We supply science kits to a big toy maker, and every January they reopen the price. For next year they want a small solar car kit that a child of eight or older builds alone at a table. The child has one small cross-head screwdriver, no wet glue and no soldering iron. It runs on sun alone, without a battery. We'd make 200,000 a year.

In full sun on a smooth floor it should reach 1 m/s and drift no more than half a metre over 3 m. Their worksheets are already printed for 3 V and 0.24 W in full sun, so that's the rating. The built car has to fit a display tray of 140 x 120 x 55 mm and weigh under 100 g. Kids will also push it along by hand, which mustn't jam or break it, and it'll stand on windowsills that reach 60 °C. It has to pass EN 71. Children should be able to rebuild it with the rest of the range, which uses 1.8 mm holes on a 5 mm pitch and plain 2 mm shafts.

The contents of a kit may cost us about €2.00. Whatever we buy in should be a stock type that more than one supplier sells, so that we can ask for new prices before each round of talks. We're plastic moulders with a small press shop. Our moulds can have two side slides at most, and we have packers but nobody to assemble anything.

**Design reasoning**

**What 0.24 W can move**

Power decides this car. At 3 V the panel gives 80 mA. For a car of 88 g, or 0.86 N, I take rolling and bearing drag as 3 % of the weight: 0.026 N.

The motor must therefore waste little current. A common 130-size hobby motor usually idles above 100 mA, more than the panel has. A flat 300-size motor idles at 22 mA and gives 7.3 mN m per ampere, so 58 mA is left for work: 0.058 x 7.3 = 0.42 mN m. Unloaded, the motor turns at 3,500 rpm. It is a stock type with a 2 mm shaft.

**One gear stage**

With the wheels on the motor shaft, 0.42 mN m at a 17 mm radius pulls 0.025 N. That doesn't quite reach the drag, so the car wouldn't move. A worm has torque to spare, but it locks when a child pushes the car. One spur stage of 54 to 12 teeth, 4.5 to 1, does both jobs:

- Torque at the axle is 0.42 x 4.5 x 0.85 = 1.6 mN m, or 0.095 N at the tyres, 3.7 times the drag.
- Unloaded speed is 3,500 / 4.5 = 778 rpm, or 1.4 m/s on 34 mm wheels.
- The stage turns backward freely when the car is pushed.

Module 0.5 puts the shafts 16.5 mm apart, so the motor can lie flat on the deck straight above its axle. The gear's 27.7 mm tip circle passes through a slot in the deck and clears the floor by 3.1 mm.

**A perforated plate that is also the bearings**

Separate bearing blocks would add four pieces and their screws, and a child would have to align them. Instead, a 120 x 80 mm plate has a rail down each side, with nineteen 2.25 mm cross holes at 5 mm pitch. The axles run directly in these, 85 mm apart. Later builds can use 15 of the 19 positions; the motor's mounting blocks the other four. Each rail's holes need one slide, which uses up the two we may have.

The plate is injection moulded in ABS. It is stiff and takes tapping screws. The deck is 2 mm thick and carries the range's 1.8 mm grid.

**Keeping the teeth apart**

Pinion tips meet gear roots at a shaft distance of 16.25 mm. With the car standing on its axles the distance is 16.475 mm, so 0.225 mm is spare. I estimate that the bare deck sags about 0.2 mm per newton, so a finger on the motor could close that gap, and the clamp bows the deck between its screws as well.

So a channel under the motor rests on the driven axle through two open bearings, each 3 mm long. It sets the gear distance directly, and a rib ties it to the screw bosses. When the car is lifted, the play opens the distance to 16.725 mm and the teeth still mesh.

The gear is 1.5 mm wide and the pinion's teeth are 8 mm long, so the axle's 0.5 mm of float either way never takes the gear out of mesh. Both are moulded in acetal, which runs dry. Tooth load is only 1.6 / 13.5 = 0.12 N.

**Holding a round motor**

Foam tape under the motor would let the gear distance wander. Moulded hooks would have to give way to every can's tolerance. I use a stamped strap of 0.35 mm DC01 steel with four screws. Its crown is 0.3 mm lower than the can and its shoulders stand clear, so the arch is a spring. I estimate 20 N, and at least 3 N with the sizes at their worst. Even 3 N, with friction of 0.15 at crown and deck, holds 2 x 0.15 x 3 x 12.2 = 11 mN m against the motor's 0.5. Two low chocks locate the can while the strap goes on.

**Wheels and axles without glue**

A rubber tyre would grip better, but it means 800,000 more pieces a year. At €2.00 a kit the wheel is one polypropylene moulding with its tread moulded on.

The axles are 2 mm C45 wire, cut and chamfered in a header and nickel plated. Wheels, gear and pinion grip their shafts on a short 1.94 mm land behind a 2.1 mm guide, so each piece lines itself up before it gets tight. With the land at 1.972 and the wire at 1.985 mm, 0.013 mm of grip remains before plating adds to it. Polypropylene at 60 °C loses about 0.011 mm.

The wheel bores are blind. They set the depth and cover the axle's ends.

**Panel, connector and leads**

Six cells in series at 0.5 V give 3 V. Each is 31.5 x 8 mm, or 2.5 cm², which is enough for 80 mA. A panel above the motor would fit under 55 mm, but it needs posts and hides the drive. The 68 x 36 mm panel lies on the free end of the deck instead. A foam wedge tilts it 13°, which leaves room for its leads under the high edge. It must be ordered with its leads soldered on.

Stuck straight to the deck, the panel and the connector would stay there for good, and the child couldn't use them in another build. So each is stuck to a moulded base that screws to the grid: the connector's is a plate with two screws, the panel's an H with four. All six can be reached with the panel and the connector in place. The bases are ABS, which holds adhesive foam better than polypropylene does. They are 3 mm thick, so that the strap's 6 mm screw fits here too: it fills the 2 mm deck and stands 1 mm out below. Bases and screws add 6 g.

A stock two-pole push connector on a foam pad joins the leads without tools. If the car runs backward, the child swaps two wires. The motor's leads drop through grid holes and are stitched through two more under the panel. That keeps their loops away from the gear and off the floor, by an estimated 3 mm if they hang straight down.

**The child's order of work**

1. Press each axle into its far wheel.
2. Hold the gear in its slot and push the driven axle through rail, gear, channel and near rail. The gear's hub stops on the channel, which sets its place. Push the free axle through both rails. Funnels in the near rail catch the tips of both axles.
3. Press on the near wheels.
4. Stand the motor on its rear boss and press on the pinion.
5. Lay the motor in its chocks, then fit the strap and four screws.
6. Screw down both bases, the panel's with its crossbar toward the end of the deck. Stick the connector on its base, thread and clamp all the leads, then stick the panel on its base.

Four screws loosen the motor again; to take it away, its leads must also be released from the connector and drawn out of the deck. The foam joints are not meant to be reopened: two screws free the connector and four the panel, each with its base.

**Check against the brief**

- Rating of 3 V and 0.24 W: met, in full sun, at 3 V x 0.08 A and without a battery.
- Speed of 1 m/s: to be tested. I estimate 630 rpm under load, 1.1 m/s.
- Drift: to be tested. Axle play alone can skew each axle by 0.25 mm in 80. With both skewed in opposite directions, the car curves at a 13.6 m radius and drifts 0.33 m over 3 m.
- Size: met, at 122 x 109 x 46 mm with float, in a tray of 140 x 120 x 55.
- Mass: met by estimate, 88 g against 100.
- Pushing by hand: a steady push is met, as the motor simply turns: that takes 0.022 x 7.3 x 4.5 / 0.85 = 0.85 mN m at the axle without sun, and I estimate that even the loosest gear holds 4. A hard shove is to be tested, and so is a push backward in full sun, where the panel's 87 mA works against the hand and raises that to 4.2 mN m.
- 60 °C: to be tested. The fits stay tight by calculation, but plastic relaxes. I estimate that the loosest gear, warm and relaxed, still holds 4 mN m against 1.8. The loosest wheel keeps only 0.002 mm before plating, so its grip must be worked out too. If gear or wheel slips, its land needs a narrower band.
- EN 71: to be tested. Axle ends are covered and the strap is tumbled; the gears are open, and six screw tips stand 1 mm out under the deck. Unless the test house passes them, the gears need a guard and the tips need bosses round them.
- Range holes and shafts: met. The panel and the connector unscrew with their bases, whose holes match the 5 mm pitch. Rebuilding is to be tested for the press fits and for the bases' screws, which have only the deck's 2 mm to hold in. That is 14 mm² of thread, or 140 N a screw at 10 N/mm², but a child may overtighten them; bosses there would add thread.
- Child alone, one screwdriver: to be tested. No tool but the screwdriver is needed, but I estimate about 75 N to press on a wheel or the gear, 97 N at the tightest, and up to 115 N for the tightest pinion. That is the weakest point for an eight-year-old. If children can't manage it, the lands need less squeeze, held in a narrower band.
- Two slides, no assembly by us: met.
- Stock types: motor, connector, panel and screws are common ones. A second supplier for each is still to be confirmed.
- 200,000 a year: not shown. Mould cavities and press hours are to be worked out.
- €2.00: not costed. Suppliers' quotes and our own costs must be added up before release. The bases add two mouldings and six screws. The one-piece wheels, plain wire axles, bearings in the plate and stock units serve it.

Two limits come with the choices. At about half sun the motor gets 40 mA and barely starts. On a slick floor the hard wheels may spin at the start: the stalled axle's 1.8 mN m pulls 0.11 N, which needs friction of about 0.22 with some 57 % of the weight on the driven axle. For the brief's smooth floor this stays open: if slip costs the car its speed, the driven wheels need a softer tread.

design.py (build123d, millimetres) builds the pieces and their assembly, and ends with product, the parts list, where each made piece names the folder of its shop programs. Its other words: bodies: what moves as one, the first standing still; joins: how the copies of a body hold; joints: a tree, each at 0 in the pose drawn; flexible: thin and springy; couples: gears, screws, belts and cables; rolls: how it runs on the floor; cables: drawn only; order: each copy with the way it comes from, and how far; show: about six seconds of the product at work; along: threaded on before the wire is fixed; yearly: how many are made in a year; spec: the ratings, loads, sizes and flows of such a product; drives: what moves each axis; tolerances: datums, sizes and fits that matter, by piece. Part 1 of 2:

FILE: design.py
"""Solar car kit: a perforated plate, two axles, a flat motor with one spur stage, a push connector and a six-cell panel."""

from math import acos, cos, degrees, pi, radians, sin, tan

from build123d import *


LOW = (Align.CENTER, Align.CENTER, Align.MIN)
HIGH = (Align.CENTER, Align.CENTER, Align.MAX)
SIDES = (-1, 1)
OUTWARD = {-1: Rot(90, 0, 0), 1: Rot(-90, 0, 0)}  # z toward the near and the far side
DRAFT = 1
LEAST_DRAFT = 0.65  # on ribs, flutes and holes

# Chassis plate; its origin is the middle of the deck's top
PLATE_L = 120
PLATE_W = 80
PLATE_H = 6.5  # over rails and corner blocks
PLATE_CORNER_R = 2
DECK_T = 2
DECK_W = 60  # between the side slots
DECK_EDGE_R = 0.5
GRID = 5  # pitch; one more hole stands in the middle of each square
GRID_HOLE_D = 1.8  # pilot of a 2.3 tapping screw
GRID_LEAD_IN = 0.15
RAIL_W = 5
RAIL_HOLE_D = GRID_HOLE_D
RAIL_HOLES = 20
CROSS_HOLE_D = 2.25  # running fit of a 2 mm model axle
CROSS_HOLES = 19
AXLE_DROP = 4.4  # cross holes below the deck's top; the gear centres are 16.5 standing and 16.7 lifted, and the tips bottom at 16.25
FUNNEL = 0.9  # leads each axle's tip into the near rail from inside
TONGUE_L = 20  # the deck reaches out to the rails in the middle
TONGUE_RIB_W, TONGUE_RIB_H = 3, 1.3  # ties the tongue to the rail from below
SCREW_BOSS_D, SCREW_BOSS_H, SCREW_BOSS_WEB = 4.6, 4, 2  # under the strap's four holes, for two diameters of thread
# The motor's bed is a channel over the driven axle. Its two bearings lie on the axle, so that the deck can't sag into the mesh,
# and its end stops the gear's hub while the axle is pushed through. A rib ties it to the screw bosses
BED_W, BED_END_Y, BED_BEARING_L, BED_RIB_T = 5, -19, 3, 1.5
CHOCK_FROM, CHOCK_TO, CHOCK_L, CHOCK_H, CHOCK_PLAY = 3, 5.5, 5, 0.8, 0.1  # a pair on the deck cradles the can
SIDE_SLOT_END = 49
BLOCK = 10
BLOCK_BEVEL = 2.6
SOCKET_D = 7.7
SOCKET_FLUTES = 12
SOCKET_CLEAR_D = 6.7
SOCKET_RIB_R = 0.9
GEAR_SLOT_W = 8
GEAR_SLOT_FROM = 6.5  # its round end, from the middle
WINDOW_END = 55.5  # outer end of both windows on the centre line
WINDOW_W = 10.5
GEAR_WINDOW_L = 6.5  # the gear slot's wider end
PANEL_WINDOW_L = 16  # its inner end lies under the panel
KEYHOLE_D = 5.2
KEYHOLE_Y = -11
KEYHOLE_ARM_W = 1
KEYHOLE_ARMS = ((0, -3 * GRID), (-GRID / 2, -1.5 * GRID), (GRID / 2, -1.5 * GRID))  # each ends in a grid hole

# Axles: plain 2 mm model shafts
AXLE_D = 2
AXLE_BAND = 0.015  # either way, on the drawn wire before plating
AXLE_L = 100
AXLE_CHAMFER = 0.3
# Wheels and gears grip their 2 mm shafts on a short land at the end of a guiding bore, so that each goes on by hand.
# The largest land is still tight on the thinnest shaft, also when the sun has warmed it
BORE_D = 2.1
WHEEL_GRIP_D = 1.94  # 0.06 tight
GEAR_GRIP_D = 1.94  # 0.06 tight in gear and pinion
GRIP_BAND = 0.032  # either way, on each land
GRIP_RAMP = 0.3
LEAD_IN = 0.3
DRIVEN_X = -8 * GRID
FREE_X = 9 * GRID
AXLE_FLOAT = 0.5  # between each hub and its rail

WHEEL_D = 34
WHEEL_W = 13
WHEEL_LIP_R = 16.2
WHEEL_INSIDE_R = 15.2
WHEEL_WALL = 1.2
LUGS = 20  # in each of the two staggered rows
INNER_LUG_W = 2.7
INNER_LUG_H = 0.4
OUTER_LUG_W = 2.4
OUTER_LUG_TOP = 12.3
OUTER_LUG_BEVEL_W, OUTER_LUG_BEVEL_H = 1, 0.7
BAND_FROM = 4.5
BAND_W = 2.6
BAND_RIBS = 90
BAND_RIB_W = 0.6
BAND_RIB_H = 0.3
SHOULDER_R = 2.4
SIDEWALL_Z = 11.5
FACE_D = 23.6
FACE_FOOT_D = 26
FACE_T = 1.5
SPOKES = 6
SPOKE_W = 2
SPOKE_FROM = 4.8
SPOKE_TO = 10
SPOKE_FILLET_R = 0.8
DIMPLE_D = 1.3
DIMPLE_AT = 3.4
HEXAGON_OUTER_R, HEXAGON_INNER_R = 2.1, 1.4  # corners of the groove
RELIEF_DEPTH = 0.4
GATE_MARK_D, GATE_MARK_DEPTH = 1, 0.1  # where the sprue is cut off
HUB_D = 4.6
HUB_PROUD = 0.4  # beyond the tyre's lip, so that only the hub can touch the rail
WHEEL_RIB_T = 1.1  # at the root
WHEEL_RIB_R = 11  # their curve
WHEEL_RIB_FROM = 3  # where the curved ribs leave the hub
HUB_Y = PLATE_W / 2 + AXLE_FLOAT
WHEEL_BORE_L = AXLE_L / 2 - HUB_Y  # the axle bottoms in it
WHEEL_GRIP_L = 2.3
WHEEL_Y = HUB_Y + HUB_PROUD
AXLE_Z = WHEEL_D / 2
DECK_Z = AXLE_Z + AXLE_DROP

# Gears
MODULE = 0.5
PRESSURE_ANGLE = 20
DEDENDUM = 1.5 * MODULE  # deep, for the scatter of can, plate and teeth
PROFILE_SHIFT = 0.3  # out on the pinion and in on the gear, so that 12 teeth need no undercut
PINION_THINNING, GEAR_THINNING = 0.06, 0.14  # together the backlash
GEAR_TEETH = 54
GEAR_W = 1.5
GEAR_Y = 0  # its face toward the motor; the axle's float moves it 0.5 either way, all within the pinion's teeth
GEAR_HUB_D = 5
GEAR_HUB_L = GEAR_Y + GEAR_W + GEAR_SLOT_W / 2 - AXLE_FLOAT  # meets the motor's bed as the far wheel meets its rail
GEAR_GRIP_L = 1.2
PINION_TEETH = 12
PINION_L = 10
PINION_W = 8  # the longest straight teeth that leave the mould; a collar takes the rest
PINION_COLLAR_D = 4.4
PINION_BORE_L = 8  # blind, so that the shaft bottoms in it
PINION_GRIP_L = 1.3
PINION_END_Y = 3
RATIO = GEAR_TEETH / PINION_TEETH

# Motor strap; its origin lies on the deck under the motor. Its shoulders stand clear of the can, so the arch is the clamp's spring
STRAP_T = 0.35
STRAP_W = 12
STRAP_L = 35.4
STRAP_SPAN = 24.6  # between the legs
STRAP_CROWN_W = 4.4  # flat, so that the tabs can be bent from it
STRAP_ARCH_R = (STRAP_SPAN - STRAP_CROWN_W) / 2
STRAP_BEND_R = 0.2
STRAP_CORNER_R = 0.5
# The crown is drawn into the can. With the screws home it presses with 20 N, and with 3 to 37 N over a scatter of 0.25;
# a tight arch takes a slight set the first time, which spares the deck
STRAP_SQUEEZE = 0.3
STRAP_HOLE_D = 2.5
STRAP_HOLE_SPAN = 6 * GRID
STRAP_TAB_W = 4.2
STRAP_TAB_H = 2.4
STRAP_Y = -3.5 * GRID

# Washer-head tapping screw with a size 1 cross recess
SCREW_D = 2.3
SCREW_L = 6
SCREW_PITCH = 1
SCREW_FLANGE_D = 4.6
SCREW_FLANGE_T = 0.5
SCREW_FLANGE_EDGE = 0.2
SCREW_HEAD_D = 3.7
SCREW_HEAD_H = 1.7
RECESS_L, RECESS_W, RECESS_DEPTH = 2.5, 0.6, 1.2

# Motor of the 300 size; z runs back from the can's front
MOTOR_D = 24.4
MOTOR_L = 12
MOTOR_SHAFT_D = 2
CAN_T = 0.7
BOSS_D, BOSS_H = 6, 1.2
CRIMP_W, CRIMP_ANGLE = 2.4, 22
CRIMP_NOTCH = 0.4  # left in the rim where a crimp is pushed in
NOTCH_W, NOTCH_ANGLE = 4.6, -25  # in the rim, for the leads
NOTCH_DEPTH = 3.2  # the solder tags lie in it under the cover, where the strap can't touch them
COVER_NOTCH_DEPTH = 1.2  # from the can's outside: the leads pass under the strap however the can is turned
COVER_T = 0.5
COVER_SUNK = 0.3  # behind the can's rim
COVER_STEP_D, COVER_STEP_H = 7.4, 0.3
COVER_HOLE_D, COVER_HOLE_AT, COVER_HOLE_ANGLE = 1.6, 6.5, 5
COVER_SLOT_ARC, COVER_SLOT_W, COVER_SLOT_AT, COVER_SLOT_ANGLE = 34, 0.7, 4.2, 85
DENT_L, DENT_W, DENT_DEPTH, DENT_AT, DENT_ANGLE = 7.2, 3.4, 0.25, 7.1, 68
STAKE_D, STAKE_AT, STAKE_SPREAD = 1.7, 7.8, 43  # pins of the brush carrier, staked in the cover beside each dent
STAKE_PROUD, STAKE_DIMPLE_D, STAKE_DIMPLE_DEPTH = 0.1, 0.7, 0.25
BUSH_D, BUSH_L, BUSH_PLAY = 4.6, 1.4, 0.04
WASHER_D, WASHER_T, END_PLAY = 4, 0.2, 0.1
MAGNET_BORE, MAGNET_FROM, MAGNET_TO = 19.2, 1, 7.8
CORE_D, CORE_HUB_D, CORE_FROM, CORE_TO = 18.6, 5, 2.6, 6.1
POLES, POLE_W, POLE_SHOE_T, POLE_GAP = 3, 2.4, 1.2, 2.2
COIL_FROM, COIL_TO, COIL_T = 3.2, 7, 1.4
COMMUTATOR_D, COMMUTATOR_FROM, COMMUTATOR_TO, SEGMENT_T = 3.4, 7.6, 10.5, 0.3
SEGMENT_GAP = 16  # degrees
VARISTOR_D, VARISTOR_T = 7.5, 0.6
CARRIER_FROM, CARRIER_WALL, CARRIER_FLOOR_T, CARRIER_BORE = 8.4, 2, 0.6, 14.8
BRUSH_T, BRUSH_W, BRUSH_FROM, BRUSH_OVERHANG = 0.15, 1.2, 9, 2
TAG_W, TAG_L = 1, 1.4  # the brush's solder tag
TAG_WALL = 1.2  # of the carrier, round the tags
COVER_Z = MOTOR_L - COVER_SUNK - COVER_T
CAN_BORE_D = MOTOR_D - 2 * CAN_T
TAG_X = MOTOR_D / 2 - NOTCH_DEPTH
FRONT_WASHER_Z = BUSH_L - BOSS_H + END_PLAY
REAR_WASHER_Z = COVER_Z - END_PLAY - WASHER_T
MOTOR_Y = STRAP_Y + STRAP_W / 2 + STRAP_BEND_R  # the can's front lies against the strap's tab
MOTOR_Z = DECK_Z + MOTOR_D / 2
MOTOR_SHAFT_L = PINION_END_Y - PINION_L + PINION_BORE_L - MOTOR_Y
STRAP_H = MOTOR_D - STRAP_SQUEEZE

# Two-pole push connector; its origin is the middle of its underside
CONNECTOR_X, CONNECTOR_Y = 3, 0.5
POLE_PITCH = 10
CASE_L, CASE_W, CASE_H, CASE_WALL = 20, 6.5, 7.5, 0.75  # of one pole
CASE_EDGE_R = 0.3
BRIDGE_L, BRIDGE_HOLE_D = 6, 2.4
SADDLE_L, SADDLE_T, SADDLE_EDGE_R = 18.4, 2.3, 0.5
SADDLE_LOW, SADDLE_HIGH = 10.9, 14.3  # its top, in the middle and at the tips
RIDGES, RIDGE_FROM, RIDGE_PITCH = 3, 19, 5  # for the thumb, on each end of the saddle; degrees along its curve
RIDGE_D, RIDGE_L, RIDGE_H = 1.2, 4.4, 0.05
POST_L, POST_W = 5.2, 5.8
LEG_FROM, LEG_TO, LEG_T, LEG_Y, LEG_PLAY = 4.2, 7.8, 0.7, 2, 0.15
LEG_END_Z = 5.6  # just above the spring
CONTACT_L, CONTACT_W, CONTACT_T = 17, 3, 0.5
SPRING_L, SPRING_W, SPRING_T, SPRING_BEND_R, SPRING_TIP_X = 19.6, 4.8, 0.3, 0.9, 3.4
CONTACT_Z = CASE_H - CASE_WALL - CONTACT_T
PAD_W, PAD_L, PAD_T, PAD_CORNER_R = 10, 16, 1.5, 0.5  # adhesive foam under it

# Solar panel; its origin is the middle of the lower edge of its back, and it rises toward -x
PANEL_X, PANEL_Y, PANEL_TILT = 51.5, 0.5, 13
PANEL_L, PANEL_W, PANEL_CORNER_R = 68, 36, 1.5
BOARD_T = 1
RESIN_T, RESIN_EDGE_R = 2, 1.4
CELLS, CELL_PITCH = 6, 10
CELL_L, CELL_W, CELL_T = 31.5, 8, 0.3
FINGERS, FINGER_W, FINGER_PITCH = 5, 0.3, 1.5
RIBBON_W = 1.3
RIBBON_DIP = 0.4  # it dives to the next cell's back this far before its edge
FOIL_T = 0.1
SOLDER_PAD_D, SOLDER_PAD_X, SOLDER_PAD_Y, TRACK_W = 4, -26, 10, 2
PROP_FROM, PROP_TO, PROP_L = 9, 20, 48  # adhesive foam wedge that sets the tilt, from the lower edge
PANEL_T = BOARD_T + RESIN_T

# Bases: connector and panel are stuck to these, which screw to the grid; each one's origin is the middle of its underside
BASE_T = 3  # the screw fills the deck's hole and stands 1 mm out below
BASE_HOLE_D = STRAP_HOLE_D
BASE_CORNER_R = 1
BASE_TOP = DECK_Z + BASE_T
CONNECTOR_BASE_X, CONNECTOR_BASE_L, CONNECTOR_BASE_W = GRID / 2, 12, 7 * GRID
CONNECTOR_BASE_HOLES = [(-GRID / 2, 3 * GRID), (GRID / 2, -3 * GRID)]  # clear of the keyhole
PANEL_BASE_X, PANEL_BASE_L, PANEL_BASE_LEG_W = 7 * GRID, 10 * GRID, 5
PANEL_BASE_SPAN_L, PANEL_BASE_SPAN_W = 9 * GRID, 11 * GRID  # between its holes, which lie outside the panel's edges

# Leads
MOTOR_LEAD_D = 0.9
PANEL_LEAD_D = 1.4

# Output in full sun
VOLTS = 3
PANEL_AMPS = 0.08
SHORT_AMPS = 0.087
IDLE_AMPS = 0.022
MOTOR_RPM = 3500
TORQUE_PER_AMP = 0.0073
GEAR_EFFICIENCY = 0.85


def polar(radius, angle):
    return radius * cos(radians(angle)), radius * sin(radians(angle))


def mirrored(x, y):
    return [(sx * x, sy * y) for sx in SIDES for sy in SIDES]


def grid_holes():
    """The centred grid, less the holes that slots, sockets and the motor's bed leave no room for."""
    step, holes = GRID / 2, []
    columns, rows = round(PLATE_L / GRID) - 1, round(DECK_W / GRID) + 1
    for i in range(-columns, columns + 1):
        for j in range(-rows, rows + 1):
            x, y = i * step, j * step
            on_deck = abs(y) < DECK_W / 2 or abs(x) < TONGUE_L / 2
            in_slot = abs(y) <= GRID and -WINDOW_END < x < -GEAR_SLOT_FROM or (x, y) == (-GRID, 0)
            in_window = abs(y) <= GRID and WINDOW_END - PANEL_WINDOW_L - step < x < WINDOW_END
            in_keyhole = abs(x) <= step and abs(y - KEYHOLE_Y) < KEYHOLE_D / 2
            on_bed = abs(x - DRIVEN_X) < BED_W and BED_END_Y < y < 0
            on_chock = abs(x - DRIVEN_X) < CHOCK_TO and abs(y - STRAP_Y) <= CHOCK_L / 2
            on_rib = abs(x - DRIVEN_X) < STRAP_HOLE_SPAN / 2 and y == STRAP_Y
            if (i + j) % 2 == 0 and on_deck and not (in_slot or in_window or in_keyhole or on_bed or on_chock or on_rib):
                holes.append((x, y))
    return holes


def screw_places():
    return [(DRIVEN_X + x, STRAP_Y + y) for x, y in mirrored(STRAP_HOLE_SPAN / 2, GRID / 2)]


def panel_base_holes():
    return mirrored(PANEL_BASE_SPAN_L / 2, PANEL_BASE_SPAN_W / 2)


def screw_seats():
    """Under the screws' heads: four on the strap, two on the connector's base and four on the panel's."""
    on_strap = [Pos(x, y, DECK_Z + STRAP_T) for x, y in screw_places()]
    on_connector_base = [Pos(CONNECTOR_BASE_X + x, y, BASE_TOP) for x, y in CONNECTOR_BASE_HOLES]
    on_panel_base = [Pos(PANEL_BASE_X + x, y, BASE_TOP) for x, y in panel_base_holes()]
    return on_strap + on_connector_base + on_panel_base


def axle_funnels():
    """Lead-ins in the near rail's inner face; they are open below, so that the mould's core can form them."""
    r = CROSS_HOLE_D / 2
    with BuildPart() as funnel:
        with BuildSketch():
            Polygon((0, 0), (r + FUNNEL, 0), (r, -FUNNEL), (0, -FUNNEL), align=None)
        revolve(axis=-Axis.Y, revolution_arc=180)
        with BuildSketch():
            Polygon((-r - FUNNEL, 0), (r + FUNNEL, 0), (r, -FUNNEL), (-r, -FUNNEL), align=None)
        extrude(amount=PLATE_H - AXLE_DROP, dir=(0, 0, -1))
    return [Pos(x, RAIL_W - PLATE_W / 2, -AXLE_DROP) * funnel.part for x in (DRIVEN_X, FREE_X)]


def make_chassis_plate():
    x, y = PLATE_L / 2, PLATE_W / 2
    rail_y, rail_h = y - RAIL_W, PLATE_H - DECK_T
    shoulder, bed_l = x - BLOCK + BLOCK_BEVEL, -GEAR_SLOT_W / 2 - BED_END_Y
    with BuildPart() as plate:
        # deck, with its slots and rounded edges
        with BuildSketch() as deck:
            Polygon((0, 0), (x, 0), (x, y), (shoulder, y), (SIDE_SLOT_END, rail_y + 1), (SIDE_SLOT_END, DECK_W / 2),
                    (TONGUE_L / 2, DECK_W / 2), (TONGUE_L / 2, rail_y), (0, rail_y), align=None)
            fillet(deck.vertices().group_by(Axis.X)[-1].sort_by(Axis.Y)[-1], PLATE_CORNER_R)
            fillet([v for v in deck.vertices() if 0 < v.X < x - PLATE_CORNER_R - 1 and v.Y > 0], 1.5 * DECK_EDGE_R)
            mirror(about=Plane.XZ)
            mirror(about=Plane.YZ)
            with Locations((-GEAR_SLOT_FROM - GEAR_SLOT_W / 2, 0)):
                Circle(GEAR_SLOT_W / 2, mode=Mode.SUBTRACT)
                Rectangle(WINDOW_END - GEAR_SLOT_FROM - GEAR_SLOT_W / 2, GEAR_SLOT_W, align=(Align.MAX, Align.CENTER), mode=Mode.SUBTRACT)
            for side, length in ((-1, GEAR_WINDOW_L), (1, PANEL_WINDOW_L)):
                with Locations((side * (WINDOW_END - length / 2), 0)):
                    RectangleRounded(length, WINDOW_W, DECK_EDGE_R, mode=Mode.SUBTRACT)
        extrude(amount=-DECK_T)
        fillet(plate.faces().sort_by(Axis.Z)[-1].edges(), DECK_EDGE_R)
        # corner blocks and side rails hang under it
        with BuildSketch(Plane.XY.offset(-DECK_T)) as frame:
            Polygon((0, rail_y), (x - BLOCK, rail_y), (x - BLOCK, y - BLOCK + BLOCK_BEVEL), (shoulder, y - BLOCK),
                    (x - BLOCK_BEVEL, y - BLOCK), (x, y - BLOCK + BLOCK_BEVEL), (x, y), (0, y), align=None)
            fillet(frame.vertices().group_by(Axis.X)[-1].sort_by(Axis.Y)[-1], PLATE_CORNER_R)
            mirror(about=Plane.YZ)
            mirror(about=Plane.XZ)
        extrude(amount=-rail_h, taper=DRAFT)
        with Locations([(0, side * rail_y, -DECK_T) for side in SIDES]):
            Box(TONGUE_L - 4 * DECK_EDGE_R, TONGUE_RIB_W, TONGUE_RIB_H, align=HIGH)
        # a pair of bosses under each foot of the strap takes the screws' threads; a rib joins them through the motor's bed
        with BuildSketch(Plane.XY.offset(-DECK_T)):
            with Locations(screw_places()):
                Circle(SCREW_BOSS_D / 2)
            with Locations([(DRIVEN_X + side * STRAP_HOLE_SPAN / 2, STRAP_Y) for side in SIDES]):
                Rectangle(SCREW_BOSS_WEB, GRID)
            with Locations((DRIVEN_X, STRAP_Y)):
                Rectangle(STRAP_HOLE_SPAN, BED_RIB_T)
            with Locations((DRIVEN_X, BED_END_Y)):
                Rectangle(BED_W, bed_l, align=(Align.CENTER, Align.MIN))
        extrude(amount=-SCREW_BOSS_H, taper=DRAFT)
        # the bed's groove is in line with the cross holes, and is relieved between its two bearings
        with BuildSketch(Plane.XZ.offset(-BED_END_Y)):
            with Locations((DRIVEN_X, -AXLE_DROP)):
                Circle(CROSS_HOLE_D / 2)
                Rectangle(CROSS_HOLE_D, SCREW_BOSS_H, align=(Align.CENTER, Align.MAX))
        extrude(amount=-bed_l, mode=Mode.SUBTRACT)
        with Locations((DRIVEN_X, BED_END_Y + bed_l / 2, -DECK_T)):
            Box(CROSS_HOLE_D, bed_l - 2 * BED_BEARING_L, SCREW_BOSS_H, align=HIGH, mode=Mode.SUBTRACT)
        # two chocks keep the can from rolling off it
        with BuildSketch(Plane.XZ.offset(-STRAP_Y)):
            with Locations([(DRIVEN_X + side * (CHOCK_FROM + CHOCK_TO) / 2, CHOCK_H / 2) for side in SIDES]):
                Rectangle(CHOCK_TO - CHOCK_FROM, CHOCK_H)
            with Locations((DRIVEN_X, MOTOR_D / 2)):
                Circle(MOTOR_D / 2 + CHOCK_PLAY, mode=Mode.SUBTRACT)
        extrude(amount=CHOCK_L / 2, both=True)
        with BuildSketch(Plane.XY.offset(-DECK_T)):
            with Locations(screw_places()):
                Circle(GRID_HOLE_D / 2)
        extrude(amount=-SCREW_BOSS_H, taper=-LEAST_DRAFT, mode=Mode.SUBTRACT)
        # fluted sockets, opening downward with their draft
        with BuildSketch(Plane.XY.offset(-PLATE_H)):
            with Locations(mirrored(x - BLOCK / 2, y - BLOCK / 2)):
                Circle(SOCKET_D / 2)
                with PolarLocations(SOCKET_CLEAR_D / 2 + SOCKET_RIB_R, SOCKET_FLUTES):
                    Circle(SOCKET_RIB_R, mode=Mode.SUBTRACT)
        extrude(amount=PLATE_H, taper=LEAST_DRAFT, mode=Mode.SUBTRACT)
        # three-armed opening beside the middle
        with BuildSketch():
            with Locations((0, KEYHOLE_Y)):
                Circle(KEYHOLE_D / 2)
            for arm in KEYHOLE_ARMS:
                SlotCenterPoint((arm[0] / 2, (arm[1] + KEYHOLE_Y) / 2), arm, KEYHOLE_ARM_W)
        extrude(amount=-DECK_T, mode=Mode.SUBTRACT)
        with Locations(grid_holes()):
            CounterSinkHole(GRID_HOLE_D / 2, GRID_HOLE_D / 2 + GRID_LEAD_IN, DECK_T)
        with Locations((0, 0, -DECK_T)):
            with GridLocations(GRID, PLATE_W - RAIL_W, RAIL_HOLES, 2):
                Cone(RAIL_HOLE_D / 2 + rail_h * tan(radians(LEAST_DRAFT)), RAIL_HOLE_D / 2, rail_h, align=HIGH, mode=Mode.SUBTRACT)
        with Locations([Pos(0, side * y, -AXLE_DROP) * OUTWARD[side] for side in SIDES]):
            with GridLocations(GRID, 0, CROSS_HOLES, 1):
                CounterSinkHole(CROSS_HOLE_D / 2, CROSS_HOLE_D / 2 + LEAD_IN, RAIL_W, 90)
        add(axle_funnels(), mode=Mode.SUBTRACT)
    return plate.part


def shaft_bore(depth, grip_d, grip_l):
    """The room for a 2 mm shaft, from z = 0 up: a lead-in, a guide, and a ramp onto the land that grips."""
    r, land = BORE_D / 2, depth - grip_l
    with BuildPart() as bore:
        with BuildSketch(Plane.XZ):
            Polygon((0, 0), (r + LEAD_IN, 0), (r, LEAD_IN), (r, land - GRIP_RAMP), (grip_d / 2, land), (grip_d / 2, depth), (0, depth), align=None)
        revolve(axis=Axis.Z)
    return bore.part


def lug(profile, width, start, height):
    """One tread block: a tapered bar, turned down to its row's profile."""
    with BuildPart() as block:
        with BuildSketch(Plane.XY.offset(start)):
            with Locations((WHEEL_D / 2 - 1.5, 0)):
                Rectangle(5, width)
        extrude(amount=height, taper=DRAFT)
        with BuildSketch(Plane.XZ):
            Polygon(*profile, align=None)
        revolve(axis=Axis.Z, mode=Mode.INTERSECT)
    return block.part


def make_wheel():
    r = WHEEL_D / 2
    band_r, band_to, floor = r - BAND_RIB_H, BAND_FROM + BAND_W, WHEEL_W - FACE_T
    lean = tan(radians(1.5 * DRAFT))
    waist_r = WHEEL_LIP_R + BAND_FROM * lean
    inside_top = SIDEWALL_Z - WHEEL_WALL
    with BuildPart() as wheel:
        # tyre, raised face and hub
        with BuildSketch(Plane.XZ) as section:
            Polygon((WHEEL_INSIDE_R, 0), (WHEEL_LIP_R, 0), (waist_r, BAND_FROM), (band_r, BAND_FROM), (band_r, band_to),
                    (WHEEL_LIP_R, band_to), (WHEEL_LIP_R - (SIDEWALL_Z - band_to) * lean, SIDEWALL_Z), (FACE_FOOT_D / 2, SIDEWALL_Z),
                    (FACE_D / 2, WHEEL_W), (0, WHEEL_W), (0, -HUB_PROUD), (HUB_D / 2, -HUB_PROUD), (HUB_D / 2 + floor * lean, floor),
                    (FACE_D / 2 - 0.8, floor), (FACE_FOOT_D / 2 - 0.8, inside_top), (WHEEL_INSIDE_R - inside_top * lean, inside_top), align=None)
            for level, radius in ((SIDEWALL_Z, SHOULDER_R), (inside_top, SHOULDER_R - WHEEL_WALL)):
                fillet(section.vertices().filter_by_position(Axis.Y, level - 0.01, level + 0.01).sort_by(Axis.X)[-1], radius)
        revolve(axis=Axis.Z)
        # tread: shallow inner blocks, a finely ribbed band, and deep outer blocks that wrap over the shoulder
        root = WHEEL_LIP_R - 0.4
        with PolarLocations(0, LUGS, 180 / LUGS):
            add(lug([(root, 0.3), (WHEEL_LIP_R + INNER_LUG_H - 0.1, 0.3), (waist_r + INNER_LUG_H - 0.05, BAND_FROM), (root, BAND_FROM)],
                    INNER_LUG_W, BAND_FROM, -BAND_FROM))
        with BuildSketch(Plane.XY.offset(BAND_FROM)):
            with PolarLocations(band_r, BAND_RIBS):
                Rectangle(2, BAND_RIB_W)
            Circle(r, mode=Mode.INTERSECT)
        extrude(amount=BAND_W)
        with PolarLocations(0, LUGS):
            add(lug([(root, band_to), (band_r, band_to), (band_r - 0.1, OUTER_LUG_TOP - OUTER_LUG_BEVEL_H),
                     (band_r - OUTER_LUG_BEVEL_W, OUTER_LUG_TOP), (FACE_FOOT_D / 2 + 0.8, OUTER_LUG_TOP),
                     (FACE_FOOT_D / 2 + 0.2, SIDEWALL_Z - 0.3), (root - 1, inside_top)], OUTER_LUG_W, band_to, WHEEL_W - band_to))
        # a curved rib behind each spoke
        with BuildPart(mode=Mode.PRIVATE) as ribs:
            with BuildSketch(Plane.XY.offset(floor)):
                with PolarLocations(FACE_FOOT_D / 4 + 0.5, SPOKES, 180 / SPOKES):
                    Rectangle(FACE_FOOT_D / 2 - 1, WHEEL_RIB_T)
            extrude(amount=-floor, taper=LEAST_DRAFT)
            with BuildSketch(Plane.XZ):
                with BuildLine():
                    curve = RadiusArc((HUB_D / 2 - 0.1, WHEEL_RIB_FROM), (FACE_FOOT_D / 2 - 0.5, inside_top), WHEEL_RIB_R)
                    Polyline(curve @ 1, (FACE_D / 2, floor), (HUB_D / 2 - 0.1, floor), curve @ 0)
                make_face()
            revolve(axis=Axis.Z, mode=Mode.INTERSECT)
        add(ribs.part)
        # windows, dimples and the hexagon of the face
        with BuildSketch(Plane.XY.offset(WHEEL_W)) as windows:
            Circle(SPOKE_TO)
            RegularPolygon(SPOKE_FROM, SPOKES, major_radius=False, rotation=180 / SPOKES, mode=Mode.SUBTRACT)
            with PolarLocations(SPOKE_TO / 2, SPOKES, 180 / SPOKES):
                Rectangle(SPOKE_TO + 1, SPOKE_W, mode=Mode.SUBTRACT)
            fillet(windows.vertices(), SPOKE_FILLET_R)
        extrude(amount=-FACE_T, mode=Mode.SUBTRACT)
        with BuildSketch(Plane.XY.offset(WHEEL_W)):
            RegularPolygon(HEXAGON_OUTER_R, SPOKES)
            RegularPolygon(HEXAGON_INNER_R, SPOKES, mode=Mode.SUBTRACT)
            with PolarLocations(DIMPLE_AT, SPOKES):
                Circle(DIMPLE_D / 2)
        extrude(amount=-RELIEF_DEPTH, mode=Mode.SUBTRACT)
        with Locations((0, 0, WHEEL_W)):
            Hole(GATE_MARK_D / 2, GATE_MARK_DEPTH)
        with Locations((0, 0, -HUB_PROUD)):
            add(shaft_bore(WHEEL_BORE_L, WHEEL_GRIP_D, WHEEL_GRIP_L), mode=Mode.SUBTRACT)
    return wheel.part


def make_axle():
    with BuildPart() as axle:
        Cylinder(AXLE_D / 2, AXLE_L)
        chamfer(axle.edges().filter_by(GeomType.CIRCLE), AXLE_CHAMFER)
    return axle.part


def gear_outline(teeth, shift, thinning):
    """Involute teeth; the first points along x."""
    pitch_r = MODULE * teeth / 2
    base_r, tip_r, root_r = pitch_r * cos(radians(PRESSURE_ANGLE)), pitch_r + (1 + shift) * MODULE, pitch_r + shift * MODULE - DEDENDUM
    thickness = MODULE * (pi / 2 + 2 * shift * tan(radians(PRESSURE_ANGLE))) - thinning

    def involute(radius):
        angle = acos(min(base_r / radius, 1))
        return tan(angle) - angle

    def half_tooth(radius):
        return degrees(thickness / (2 * pitch_r) + involute(pitch_r) - involute(radius))

    start_r, pitch = max(base_r, root_r), 360 / teeth
    radii = [start_r + (tip_r - start_r) * (k / 4) ** 1.5 for k in range(5)]
    with BuildSketch() as outline:
        with BuildLine():
            for middle in (k * pitch for k in range(teeth)):
                for side in SIDES:
                    flank = Spline([polar(radius, middle + side * half_tooth(radius)) for radius in radii])
                    if root_r < base_r:
                        Line(polar(root_r, middle + side * half_tooth(root_r)), flank @ 0)
                CenterArc((0, 0), tip_r, middle - half_tooth(tip_r), 2 * half_tooth(tip_r))
                CenterArc((0, 0), root_r, middle + half_tooth(root_r), pitch - 2 * half_tooth(root_r))
        make_face()
    return outline.sketch


def make_spur_gear():
    with BuildPart() as gear:
        with BuildSketch():
            add(gear_outline(GEAR_TEETH, -PROFILE_SHIFT, GEAR_THINNING))
        extrude(amount=GEAR_W)
        with BuildSketch(Plane.XY.offset(GEAR_W)):
            Circle(GEAR_HUB_D / 2)
        extrude(amount=GEAR_HUB_L - GEAR_W, taper=DRAFT)
        add(shaft_bore(GEAR_HUB_L, GEAR_GRIP_D, GEAR_GRIP_L), mode=Mode.SUBTRACT)
    return gear.part


def make_pinion():
    with BuildPart() as pinion:
        with BuildSketch(Plane.XY.offset(PINION_L - PINION_W)):
            add(gear_outline(PINION_TEETH, PROFILE_SHIFT, PINION_THINNING))
        extrude(amount=PINION_W)
        with BuildSketch(Plane.XY.offset(PINION_L - PINION_W)):
            Circle(PINION_COLLAR_D / 2)
        extrude(amount=PINION_W - PINION_L, taper=DRAFT)
        add(shaft_bore(PINION_BORE_L, GEAR_GRIP_D, PINION_GRIP_L), mode=Mode.SUBTRACT)
    return pinion.part


def make_motor_strap():
    inner, outer, top = STRAP_SPAN / 2, STRAP_SPAN / 2 + STRAP_T, STRAP_H + STRAP_T
    tab_y, arch_z = STRAP_W / 2 + STRAP_BEND_R, STRAP_H - STRAP_ARCH_R
    with BuildPart() as strap:
        with BuildSketch(Plane.XZ):
            with BuildLine():
                FilletPolyline((STRAP_L / 2, 0), (inner, 0), (inner, arch_z), radius=STRAP_BEND_R + STRAP_T)
                arch = JernArc((inner, arch_z), (0, 1), STRAP_ARCH_R, 90)
                Polyline(arch @ 1, (0, STRAP_H), (0, top), (STRAP_CROWN_W / 2, top))
                arch = JernArc((STRAP_CROWN_W / 2, top), (1, 0), STRAP_ARCH_R + STRAP_T, -90)
                FilletPolyline(arch @ 1, (outer, STRAP_T), (STRAP_L / 2, STRAP_T), radius=STRAP_BEND_R)
                Line((STRAP_L / 2, STRAP_T), (STRAP_L / 2, 0))
            make_face()
            mirror(about=Plane.YZ)
        extrude(amount=STRAP_W / 2, both=True)
        fillet(strap.edges().filter_by(Axis.Z).filter_by(lambda edge: abs(edge.center().X) > STRAP_L / 2 - 0.01), STRAP_CORNER_R)
        # a tab over each end of the can
        with BuildSketch(Plane.YZ) as tabs:
            Polygon((STRAP_W / 2 - 1, STRAP_H), (tab_y, STRAP_H), (tab_y, top - STRAP_TAB_H), (tab_y + STRAP_T, top - STRAP_TAB_H),
                    (tab_y + STRAP_T, top), (STRAP_W / 2 - 1, top), align=None)
            for corner, radius in (((tab_y, STRAP_H), STRAP_BEND_R), ((tab_y + STRAP_T, top), STRAP_BEND_R + STRAP_T)):
                fillet(tabs.vertices().sort_by_distance((*corner, 0))[0], radius)
            mirror(about=Plane.YZ)
        extrude(amount=STRAP_TAB_W / 2, both=True)
        with GridLocations(STRAP_HOLE_SPAN, GRID, 2, 2):
            Cylinder(STRAP_HOLE_D / 2, STRAP_T, align=LOW, mode=Mode.SUBTRACT)
    return strap.part


def make_screw():
    floor = SCREW_HEAD_H - RECESS_DEPTH
    with BuildPart() as screw:
        Cylinder(SCREW_FLANGE_D / 2, SCREW_FLANGE_T, align=LOW)
        chamfer(screw.edges().filter_by(GeomType.CIRCLE), SCREW_FLANGE_EDGE)
        Cylinder(SCREW_HEAD_D / 2, SCREW_HEAD_H, align=LOW)
        fillet(screw.edges().group_by(Axis.Z)[-1], 0.8)
        Cylinder(SCREW_D / 2, SCREW_L, align=HIGH)
        chamfer(screw.edges().group_by(Axis.Z)[0], 0.7)
        for plane in (Plane.XZ, Plane.YZ):
            with BuildSketch(plane):
                Polygon((-RECESS_L / 2, SCREW_HEAD_H), (-RECESS_W / 2, floor), (RECESS_W / 2, floor), (RECESS_L / 2, SCREW_HEAD_H), align=None)
            extrude(amount=RECESS_W / 2, both=True, mode=Mode.SUBTRACT)
    return screw.part


def ring(outer, bore, start, end):
    with BuildPart() as part:
        with BuildSketch(Plane.XY.offset(start)):
            Circle(outer / 2)
            Circle(bore / 2, mode=Mode.SUBTRACT)
        extrude(amount=end - start)
    return part.part


def lead_notch(depth=NOTCH_DEPTH):
    """The opening in the motor's rim through which its leads leave."""
    with BuildPart() as notch:
        with BuildSketch(Plane.XY.offset(BRUSH_FROM)):
            with PolarLocations(MOTOR_D / 2, 1, NOTCH_ANGLE):
                Rectangle(2 * depth, NOTCH_W)
        extrude(amount=MOTOR_L - BRUSH_FROM)
    return notch.part


def stake_places():
    return [polar(STAKE_AT, DENT_ANGLE + turn + side * STAKE_SPREAD) for turn in (0, 180) for side in SIDES]


def brush_places():
    return [Pos(0, 0, BRUSH_FROM + BRUSH_W / 2) * Rot(0, 0, NOTCH_ANGLE) * Rot(turn, 0, 0) for turn in (0, 180)]


def make_motor_can():
    with BuildPart() as can:
        Cylinder(MOTOR_D / 2, MOTOR_L, align=LOW)
        fillet(can.edges().group_by(Axis.Z)[0], 1.5 * CAN_T)
        with Locations((0, 0, CAN_T)):
            Cylinder(CAN_BORE_D / 2, MOTOR_L, align=LOW, mode=Mode.SUBTRACT)
        Cylinder(BOSS_D / 2, BOSS_H, align=HIGH)
        Cylinder(BUSH_D / 2, MOTOR_L, mode=Mode.SUBTRACT)
        with BuildSketch(Plane.XY.offset(MOTOR_L)):  # four crimps hold the cover
            with PolarLocations(CAN_BORE_D / 2, 4, CRIMP_ANGLE):
                Rectangle(CAN_T, CRIMP_W)
        extrude(amount=-COVER_SUNK)
        with BuildSketch(Plane.XY.offset(MOTOR_L)):
            with PolarLocations(MOTOR_D / 2, 4, CRIMP_ANGLE):
                Rectangle(2 * CRIMP_NOTCH, CRIMP_W)
        extrude(amount=-COVER_SUNK, mode=Mode.SUBTRACT)
        add(lead_notch(), mode=Mode.SUBTRACT)
    return can.part


def make_motor_cover():
    back = Plane.XY.offset(COVER_Z + COVER_T)
    with BuildLine() as slot:
        CenterArc((0, 0), COVER_SLOT_AT, -COVER_SLOT_ARC / 2, COVER_SLOT_ARC)
    with BuildPart() as cover:
        with BuildSketch(back):
            Circle(CAN_BORE_D / 2)
            with PolarLocations(COVER_HOLE_AT, 2, COVER_HOLE_ANGLE):
                Circle(COVER_HOLE_D / 2, mode=Mode.SUBTRACT)
            with PolarLocations(0, 2, COVER_SLOT_ANGLE):
                SlotArc(slot.line.edge(), COVER_SLOT_W, mode=Mode.SUBTRACT)
            with Locations(stake_places()):
                Circle(STAKE_D / 2, mode=Mode.SUBTRACT)
        extrude(amount=-COVER_T)
        add(lead_notch(COVER_NOTCH_DEPTH), mode=Mode.SUBTRACT)
        with BuildSketch(back):
            with PolarLocations(DENT_AT, 2, DENT_ANGLE):
                SlotOverall(DENT_L, DENT_W, rotation=90)
        extrude(amount=-DENT_DEPTH, taper=40, mode=Mode.SUBTRACT)
        with Locations(back):
            Cylinder(COVER_STEP_D / 2, COVER_STEP_H, align=LOW)
            Cylinder(BOSS_D / 2, BUSH_L, align=LOW)
        fillet(cover.edges().group_by(Axis.Z)[-1], COVER_T)
        with Locations((0, 0, COVER_Z)):
            Cylinder(BUSH_D / 2, BUSH_L, align=LOW, mode=Mode.SUBTRACT)
    return cover.part


def make_motor_bush():
    return ring(BUSH_D, MOTOR_SHAFT_D + BUSH_PLAY, 0, BUSH_L)


def make_motor_magnet():
    return ring(CAN_BORE_D, MAGNET_BORE, MAGNET_FROM, MAGNET_TO)


def make_motor_brush():
    """A leaf that lies on the commutator, with its solder tag."""
    with BuildPart() as brush:
        with BuildSketch():
            with Locations((-BRUSH_OVERHANG, COMMUTATOR_D / 2)):
                Rectangle(TAG_X + BRUSH_OVERHANG, BRUSH_T, align=Align.MIN)
            with Locations((TAG_X, COMMUTATOR_D / 2 + BRUSH_T)):
                Rectangle(TAG_L, TAG_W, align=(Align.MIN, Align.MAX))
        extrude(amount=BRUSH_W / 2, both=True)
    return brush.part


def make_motor_brush_carrier():
    floor = COVER_Z - CARRIER_FLOOR_T
    with BuildPart() as carrier:
        add(ring(CAN_BORE_D, CAN_BORE_D - 2 * CARRIER_WALL, CARRIER_FROM, COVER_Z))
        add(ring(CAN_BORE_D, CARRIER_BORE, floor, COVER_Z))
        with BuildSketch(Plane.XY.offset(floor)):
            with Locations(stake_places()):
                Circle(STAKE_D / 2)
        extrude(amount=CARRIER_FLOOR_T + COVER_T + STAKE_PROUD)
        with Locations([(x, y, COVER_Z + COVER_T + STAKE_PROUD) for x, y in stake_places()]):
            Hole(STAKE_DIMPLE_D / 2, STAKE_DIMPLE_DEPTH)
        # a block holds the brushes, and their tags lie in its pocket
        with BuildSketch(Plane.XY.offset(CARRIER_FROM)):
            with PolarLocations(TAG_X, 1, NOTCH_ANGLE):
                Rectangle(2 * TAG_WALL, NOTCH_W + 2 * TAG_WALL)
        extrude(amount=COVER_Z - CARRIER_FROM)
        add(lead_notch(), mode=Mode.SUBTRACT)
        with Locations(brush_places()):
            add(make_motor_brush(), mode=Mode.SUBTRACT)
    return carrier.part


def make_motor_shaft():
    with BuildPart() as shaft:
        with Locations((0, 0, -MOTOR_SHAFT_L)):
            Cylinder(MOTOR_SHAFT_D / 2, MOTOR_SHAFT_L + COVER_Z + BUSH_L - END_PLAY, align=LOW)
        chamfer(shaft.edges().filter_by(GeomType.CIRCLE), LEAD_IN)
    return shaft.part


def make_motor_core():
    with BuildPart() as core:
        with BuildSketch(Plane.XY.offset(CORE_FROM)):
            Circle(CORE_D / 2)
            Circle(CORE_D / 2 - POLE_SHOE_T, mode=Mode.SUBTRACT)
            with PolarLocations(CORE_D / 2, POLES, 180 / POLES):
                Rectangle(4 * POLE_SHOE_T, POLE_GAP, mode=Mode.SUBTRACT)
            with PolarLocations(CORE_D / 4, POLES):
                Rectangle(CORE_D / 2 - POLE_SHOE_T, POLE_W)
            Circle(CORE_HUB_D / 2)
            Circle(MOTOR_SHAFT_D / 2, mode=Mode.SUBTRACT)
        extrude(amount=CORE_TO - CORE_FROM)
    return core.part


def make_motor_coil():
    stack = CORE_TO - CORE_FROM
    with BuildPart() as coil:
        with BuildSketch(Plane.YZ.offset(COIL_FROM)):
            with Locations((0, CORE_FROM + stack / 2)):
                RectangleRounded(POLE_W + 3 * COIL_T, stack + 2 * COIL_T, COIL_T)
                Rectangle(POLE_W, stack, mode=Mode.SUBTRACT)
        extrude(amount=COIL_TO - COIL_FROM)
    return coil.part


def make_motor_commutator_hub():
    """Carries the segments, and reaches from the core to the rear thrust washer."""
    with BuildPart() as hub:
        add(ring(CORE_HUB_D, MOTOR_SHAFT_D, CORE_TO, COMMUTATOR_FROM))
        add(ring(COMMUTATOR_D - 2 * SEGMENT_T, MOTOR_SHAFT_D, COMMUTATOR_FROM, REAR_WASHER_Z))
    return hub.part


def make_motor_commutator_segment():
    with BuildPart() as segment:
        with BuildSketch(Plane.XZ.rotated((0, 0, SEGMENT_GAP / 2))):
            with Locations((COMMUTATOR_D / 2, COMMUTATOR_FROM)):
                Rectangle(SEGMENT_T, COMMUTATOR_TO - COMMUTATOR_FROM, align=(Align.MAX, Align.MIN))
        revolve(axis=Axis.Z, revolution_arc=360 / POLES - SEGMENT_GAP)
    return segment.part


def make_motor_varistor():
    return ring(VARISTOR_D, COMMUTATOR_D, COMMUTATOR_FROM, COMMUTATOR_FROM + VARISTOR_T)


def make_motor_spacer():
    return ring(WASHER_D, MOTOR_SHAFT_D, FRONT_WASHER_Z + WASHER_T, CORE_FROM)


def make_motor_washer():
    return ring(WASHER_D, MOTOR_SHAFT_D, 0, WASHER_T)


def make_connector_housing():
    with BuildPart() as pole:
        # saddle: each end is a lever that pushes its legs onto the spring
        with BuildSketch(Plane.XZ):
            with BuildLine():
                top, under = [ThreePointArc((-SADDLE_L / 2, SADDLE_HIGH - drop), (0, SADDLE_LOW - drop), (SADDLE_L / 2, SADDLE_HIGH - drop))
                              for drop in (0, SADDLE_T)]
                Line(top @ 0, under @ 0)
                Line(top @ 1, under @ 1)
            make_face()
        extrude(amount=CASE_W, both=True)
        with BuildSketch():
            SlotOverall(SADDLE_L - 0.2, CASE_W)
        extrude(amount=SADDLE_HIGH, mode=Mode.INTERSECT)
        fillet(pole.faces().filter_by(GeomType.CYLINDER).sort_by(SortBy.AREA)[-2:].edges(), SADDLE_EDGE_R)
        centre, ridge = Pos(0, 0, SADDLE_LOW + top.radius), Pos(0, 0, RIDGE_H - RIDGE_D / 2 - top.radius)
        with Locations([centre * Rot(0, side * (RIDGE_FROM + k * RIDGE_PITCH), 0) * ridge for side in SIDES for k in range(RIDGES)]):
            Cylinder(RIDGE_D / 2, RIDGE_L, rotation=(90, 0, 0))
        with Locations((0, 0, CASE_H)):
            Box(POST_L, POST_W, SADDLE_LOW - CASE_H - SADDLE_T / 3, align=LOW)
        # the case is open at both ends
        with BuildSketch(Plane.YZ):
            with Locations((0, CASE_H / 2)):
                RectangleRounded(CASE_W, CASE_H, CASE_EDGE_R)
                Rectangle(CASE_W - 2 * CASE_WALL, CASE_H - 2 * CASE_WALL, mode=Mode.SUBTRACT)
        extrude(amount=CASE_L / 2, both=True)
        # the legs pass through slots in its roof
        with Locations([(x, y, CASE_H) for x, y in mirrored((LEG_FROM + LEG_TO) / 2, LEG_Y)]):
            Box(LEG_TO - LEG_FROM + 6 * LEG_PLAY, LEG_T + 2 * LEG_PLAY, 2 * CASE_WALL, mode=Mode.SUBTRACT)
        for side in SIDES:
            with BuildSketch(Plane.XZ.offset(side * LEG_Y)):
                Polygon((LEG_FROM, LEG_END_Z), (LEG_TO, LEG_END_Z), (LEG_TO, SADDLE_HIGH - SADDLE_T), (LEG_FROM, SADDLE_LOW), align=None)
                mirror(about=Plane.YZ)
            extrude(amount=LEG_T / 2, both=True)
    with BuildPart() as housing:
        with GridLocations(0, POLE_PITCH, 1, 2):
            add(pole.part)
        Box(BRIDGE_L, POLE_PITCH - CASE_W + 2 * CASE_EDGE_R, CASE_H, align=LOW)
        Cylinder(BRIDGE_HOLE_D / 2, CASE_H, align=LOW, mode=Mode.SUBTRACT)
    return housing.part


def make_connector_contact():
    with BuildPart() as contact:
        with Locations((0, 0, CONTACT_Z)):
            Box(CONTACT_L, CONTACT_W, CONTACT_T, align=LOW)
    return contact.part


def make_connector_spring():
    """Lies on the case's floor; its two leaves press the wire ends up against the contact strip, and are drawn a little into it."""
    floor = CASE_WALL + SPRING_T / 2
    with BuildPart() as spring:
        with BuildSketch(Plane.XZ):
            with BuildLine():
                FilletPolyline((-SPRING_TIP_X, CONTACT_Z), (-SPRING_L / 2, floor), (SPRING_L / 2, floor), (SPRING_TIP_X, CONTACT_Z), radius=SPRING_BEND_R)
                offset(amount=SPRING_T / 2, kind=Kind.INTERSECTION)
            make_face()
        extrude(amount=SPRING_W / 2, both=True)
    return spring.part


def cell_places():
    return [Pos(-PANEL_W / 2, (k - (CELLS - 1) / 2) * CELL_PITCH, PANEL_T) for k in range(CELLS)]


def track_places():
    return [Pos(0, 0, FOIL_T / 2) * Rot(turn, 0, 0) for turn in (180, 0)]


def make_panel_board():
    with BuildPart() as board:
        with BuildSketch():
            RectangleRounded(PANEL_W, PANEL_L, PANEL_CORNER_R, align=(Align.MAX, Align.CENTER))
        extrude(amount=BOARD_T)
        with Locations(track_places()):
            add(make_panel_track(), mode=Mode.SUBTRACT)
    return board.part


def make_panel_track():
    """Runs on the board's back from one end of the string of cells to a solder pad."""
    end = CELLS * CELL_PITCH / 2
    with BuildPart() as track:
        with BuildSketch():
            with Locations((SOLDER_PAD_X, SOLDER_PAD_Y)):
                Circle(SOLDER_PAD_D / 2)
                Rectangle(TRACK_W, end - SOLDER_PAD_Y, align=(Align.CENTER, Align.MIN))
            with Locations((SOLDER_PAD_X - TRACK_W / 2, end)):
                Rectangle(-SOLDER_PAD_X - TRACK_W, TRACK_W, align=(Align.MIN, Align.CENTER))
        extrude(amount=FOIL_T / 2, both=True)
    return track.part


def make_panel_cell():
    with BuildPart() as cell:
        with Locations((0, 0, -FOIL_T)):
            Box(CELL_L, CELL_W, CELL_T, align=HIGH)
    return cell.part


def make_panel_ribbon():
    """The fingers on one cell, their bus bar, and the ribbon that runs on to the next cell."""
    with BuildPart() as ribbon:
        with BuildSketch():
            with GridLocations(0, FINGER_PITCH, 1, FINGERS):
                Rectangle(CELL_L, FINGER_W)
            with Locations((CELL_L / 2 - RIBBON_W, CELL_W / 2)):
                Rectangle(RIBBON_W, CELL_W, align=(Align.MIN, Align.MAX))
                Rectangle(RIBBON_W / 2, CELL_PITCH - RIBBON_DIP, align=(Align.MIN, Align.MAX))
        extrude(amount=-FOIL_T)
    return ribbon.part


def make_panel_resin():
    with BuildPart() as resin:
        with BuildSketch(Plane.XY.offset(BOARD_T)):
            RectangleRounded(PANEL_W, PANEL_L, PANEL_CORNER_R, align=(Align.MAX, Align.CENTER))
        extrude(amount=RESIN_T)
        fillet(resin.edges().group_by(Axis.Z)[-1], RESIN_EDGE_R)
        with Locations(cell_places()):
            Box(CELL_L, CELL_W, CELL_T + FOIL_T, align=HIGH, mode=Mode.SUBTRACT)
            add(make_panel_ribbon(), mode=Mode.SUBTRACT)
    return resin.part


def moulded_base(outline, holes):
    """A flat base with clear holes for its screws."""
    with BuildPart() as base:
        with BuildSketch():
            add(outline)
        extrude(amount=BASE_T, taper=DRAFT)
        with BuildSketch():
            with Locations(holes):
                Circle(BASE_HOLE_D / 2)
        extrude(amount=BASE_T, taper=-LEAST_DRAFT, mode=Mode.SUBTRACT)
    return base.part


def make_connector_base():
    with BuildSketch() as outline:
        RectangleRounded(CONNECTOR_BASE_L, CONNECTOR_BASE_W, BASE_CORNER_R)
    return moulded_base(outline.sketch, CONNECTOR_BASE_HOLES)


def make_panel_base():
    """Two legs reach out past the panel's edges to their screws; the crossbar carries the prop."""
    with BuildSketch() as outline:
        with Locations([(0, side * PANEL_BASE_SPAN_W / 2) for side in SIDES]):
            RectangleRounded(PANEL_BASE_L, PANEL_BASE_LEG_W, BASE_CORNER_R)
        with Locations((PANEL_X - (PROP_FROM + PROP_TO) / 2 - PANEL_BASE_X, 0)):
            Rectangle(PROP_TO - PROP_FROM + 1, PANEL_BASE_SPAN_W)
    return moulded_base(outline.sketch, panel_base_holes())


def make_connector_pad():
    with BuildPart() as pad:
        with BuildSketch():
            RectangleRounded(PAD_W, PAD_L, PAD_CORNER_R)
        extrude(amount=PAD_T)
    return pad.part


def prop_outline():
    slope = tan(radians(PANEL_TILT))
    return [(-PROP_TO, 0), (-PROP_FROM, 0), (-PROP_FROM, PROP_FROM * slope), (-PROP_TO, PROP_TO * slope)]


def make_panel_prop():
    with BuildPart() as prop:
        with BuildSketch():
            Polygon(*prop_outline(), align=None)
        extrude(amount=PROP_L / 2, both=True)
    return prop.part

# Where the units stand
MOTOR = Pos(DRIVEN_X, MOTOR_Y, MOTOR_Z) * OUTWARD[-1]
CONNECTOR = Pos(CONNECTOR_X, CONNECTOR_Y, BASE_TOP + PAD_T)
PANEL = Pos(PANEL_X, PANEL_Y, BASE_TOP) * Rot(0, PANEL_TILT, 0)
WHEELS = [(DRIVEN_X, -1, 107), (DRIVEN_X, 1, 10), (FREE_X, -1, 168), (FREE_X, 1, 3)]  # axle, side, turn on the axle

if __name__ == "__main__":
    wheel, axle, screw = make_wheel(), make_axle(), make_screw()
    bush, brush, coil, washer = make_motor_bush(), make_motor_brush(), make_motor_coil(), make_motor_washer()
    segment, contact, spring = make_motor_commutator_segment(), make_connector_contact(), make_connector_spring()
    cell, ribbon, track = make_panel_cell(), make_panel_ribbon(), make_panel_track()
    assembly = Compound(children=[
        Pos(0, 0, DECK_Z) * make_chassis_plate(),  # Chassis plate-1
        *[Pos(x, 0, AXLE_Z) * OUTWARD[1] * axle for x in (DRIVEN_X, FREE_X)],  # Axle
        *[Pos(x, side * WHEEL_Y, AXLE_Z) * OUTWARD[side] * Rot(0, 0, turn) * wheel for x, side, turn in WHEELS],  # Wheel
        Pos(DRIVEN_X, GEAR_Y + GEAR_W, AXLE_Z) * OUTWARD[-1] * make_spur_gear(),  # Spur gear-1
        Pos(DRIVEN_X, PINION_END_Y - PINION_L, MOTOR_Z) * OUTWARD[1] * make_pinion(),  # Pinion-1
        Pos(DRIVEN_X, STRAP_Y, DECK_Z) * make_motor_strap(),  # Motor strap-1
        *[seat * screw for seat in screw_seats()],  # Screw
        MOTOR * make_motor_can(),  # Motor can-1
        MOTOR * make_motor_cover(),  # Motor cover-1
        MOTOR * make_motor_magnet(),  # Motor magnet-1
        MOTOR * make_motor_brush_carrier(),  # Motor brush carrier-1
        *[MOTOR * place * brush for place in brush_places()],  # Motor brush
        *[MOTOR * Pos(0, 0, z) * bush for z in (-BOSS_H, COVER_Z)],  # Motor bush
        MOTOR * make_motor_shaft(),  # Motor shaft-1
        MOTOR * make_motor_core(),  # Motor core-1
        *[MOTOR * place * coil for place in PolarLocations(0, POLES)],  # Motor coil
        MOTOR * make_motor_commutator_hub(),  # Motor commutator hub-1
        *[MOTOR * place * segment for place in PolarLocations(0, POLES)],  # Motor commutator segment
        MOTOR * make_motor_varistor(),  # Motor varistor-1
        MOTOR * make_motor_spacer(),  # Motor spacer-1
        *[MOTOR * Pos(0, 0, z) * washer for z in (FRONT_WASHER_Z, REAR_WASHER_Z)],  # Motor washer
        Pos(CONNECTOR_BASE_X, 0, DECK_Z) * make_connector_base(),  # Connector base-1
        Pos(PANEL_BASE_X, 0, DECK_Z) * make_panel_base(),  # Panel base-1
        Pos(CONNECTOR_X, CONNECTOR_Y, BASE_TOP) * make_connector_pad(),  # Connector pad-1
        CONNECTOR * make_connector_housing(),  # Connector housing-1
        *[CONNECTOR * Pos(0, side * POLE_PITCH / 2, 0) * contact for side in SIDES],  # Connector contact
        *[CONNECTOR * Pos(0, side * POLE_PITCH / 2, 0) * spring for side in SIDES],  # Connector spring
        Pos(PANEL_X, PANEL_Y, BASE_TOP) * OUTWARD[-1] * make_panel_prop(),  # Panel prop-1
        PANEL * make_panel_board(),  # Panel board-1
        PANEL * make_panel_resin(),  # Panel resin-1
        *[PANEL * place * cell for place in cell_places()],  # Panel cell
        *[PANEL * place * ribbon for place in cell_places()],  # Panel ribbon
        *[PANEL * place * track for place in track_places()],  # Panel track
    ])


def spot(place, x, y, z):
    return list((place * Pos(x, y, z)).position)


def lead(d, colour, points):
    """A lead on the chassis through points; a point with six numbers gives its own heading."""
    through = []
    for k, point in enumerate(points):
        before, after = points[max(k - 1, 0)], points[min(k + 1, len(points) - 1)]
        heading = Vector(point[3:]) if len(point) > 3 else Vector(after[:3]) - Vector(before[:3])
        through.append(["chassis", list(point[:3]), list(heading.normalized())])
    return {"d": d, "finish": colour + " plastic", "through": through}


def out_of_motor(side):
    """From a brush's solder tag, past the cover's edge and out behind the strap."""
    way = [(TAG_X + TAG_L, BRUSH_FROM + BRUSH_W / 2), ((MOTOR_D - COVER_NOTCH_DEPTH) / 2, COVER_Z)]
    return [spot(MOTOR * Rot(0, 0, NOTCH_ANGLE), x, side * TAG_W, z) for x, z in way]


def solder_pad(side):
    return spot(PANEL, SOLDER_PAD_X, side * SOLDER_PAD_Y, -PANEL_LEAD_D / 2)


def grid_hole(i, j):
    return i * GRID, j * GRID, DECK_Z - DECK_T / 2


def stitch(up, down):
    """Up through one grid hole and down through another, which nips the lead."""
    (x0, y0, z), (x1, y1, _) = grid_hole(*up), grid_hole(*down)
    return [(x0, y0, z, 0.2, 0.2, 1), ((x0 + x1) / 2, (y0 + y1) / 2, DECK_Z + 2.5), (x1, y1, z, -0.15, 0.15, -1)]


def into_connector(end, side, d):
    """From the opening at one end of a pole to where the spring's leaf pinches the lead against the contact strip."""
    return [(*spot(CONNECTOR, end * x, side * POLE_PITCH / 2, CONTACT_Z - d / 2), -end, 0, 0) for x in (CASE_L / 2, SPRING_TIP_X + 1.5 * d)]


def copies(piece, count):
    return [f"{piece}-{k + 1}" for k in range(count)]


def bought(unit, material, finish, grams):
    return {"bought": unit, "material": material, "finish": finish, "grams": grams}


def gauged_land(depth, grip_d, grip_l):
    """The band on the land that ends a bore at z = depth."""
    return {"features": [{"at": [grip_d / 2, 0, depth - grip_l / 2], "size": [-GRIP_BAND, GRIP_BAND]}]}


# The motor's leads drop through the grid beside the strap and hang in a loop that is too short to reach the floor or the gear
# A stitch through the grid under the panel holds that length; from there they run straight to the connector
# The panel's leads coil under its raised edge.
MOTOR_PLUS = [*out_of_motor(-1), (-28.5, -25.3, 25.2), (*grid_hole(-5.5, -5.5), 0.2, -0.35, -1), (-25, -30.5, 14.3), (-17.5, -34.8, 11),
              (-6, -36.8, 10.2), (4.5, -33.8, 10.8), (14, -27, 12.5), *stitch((4.5, -4.5), (4.5, -2.5)), (17.5, -8.5, 16.5), (-2.5, 6, 16),
              (*grid_hole(-1.5, 1.5), -0.3, 0.1, 1), (-10.3, 7, 27.3), (-9.9, 6, 30.4), *into_connector(-1, 1, MOTOR_LEAD_D)]
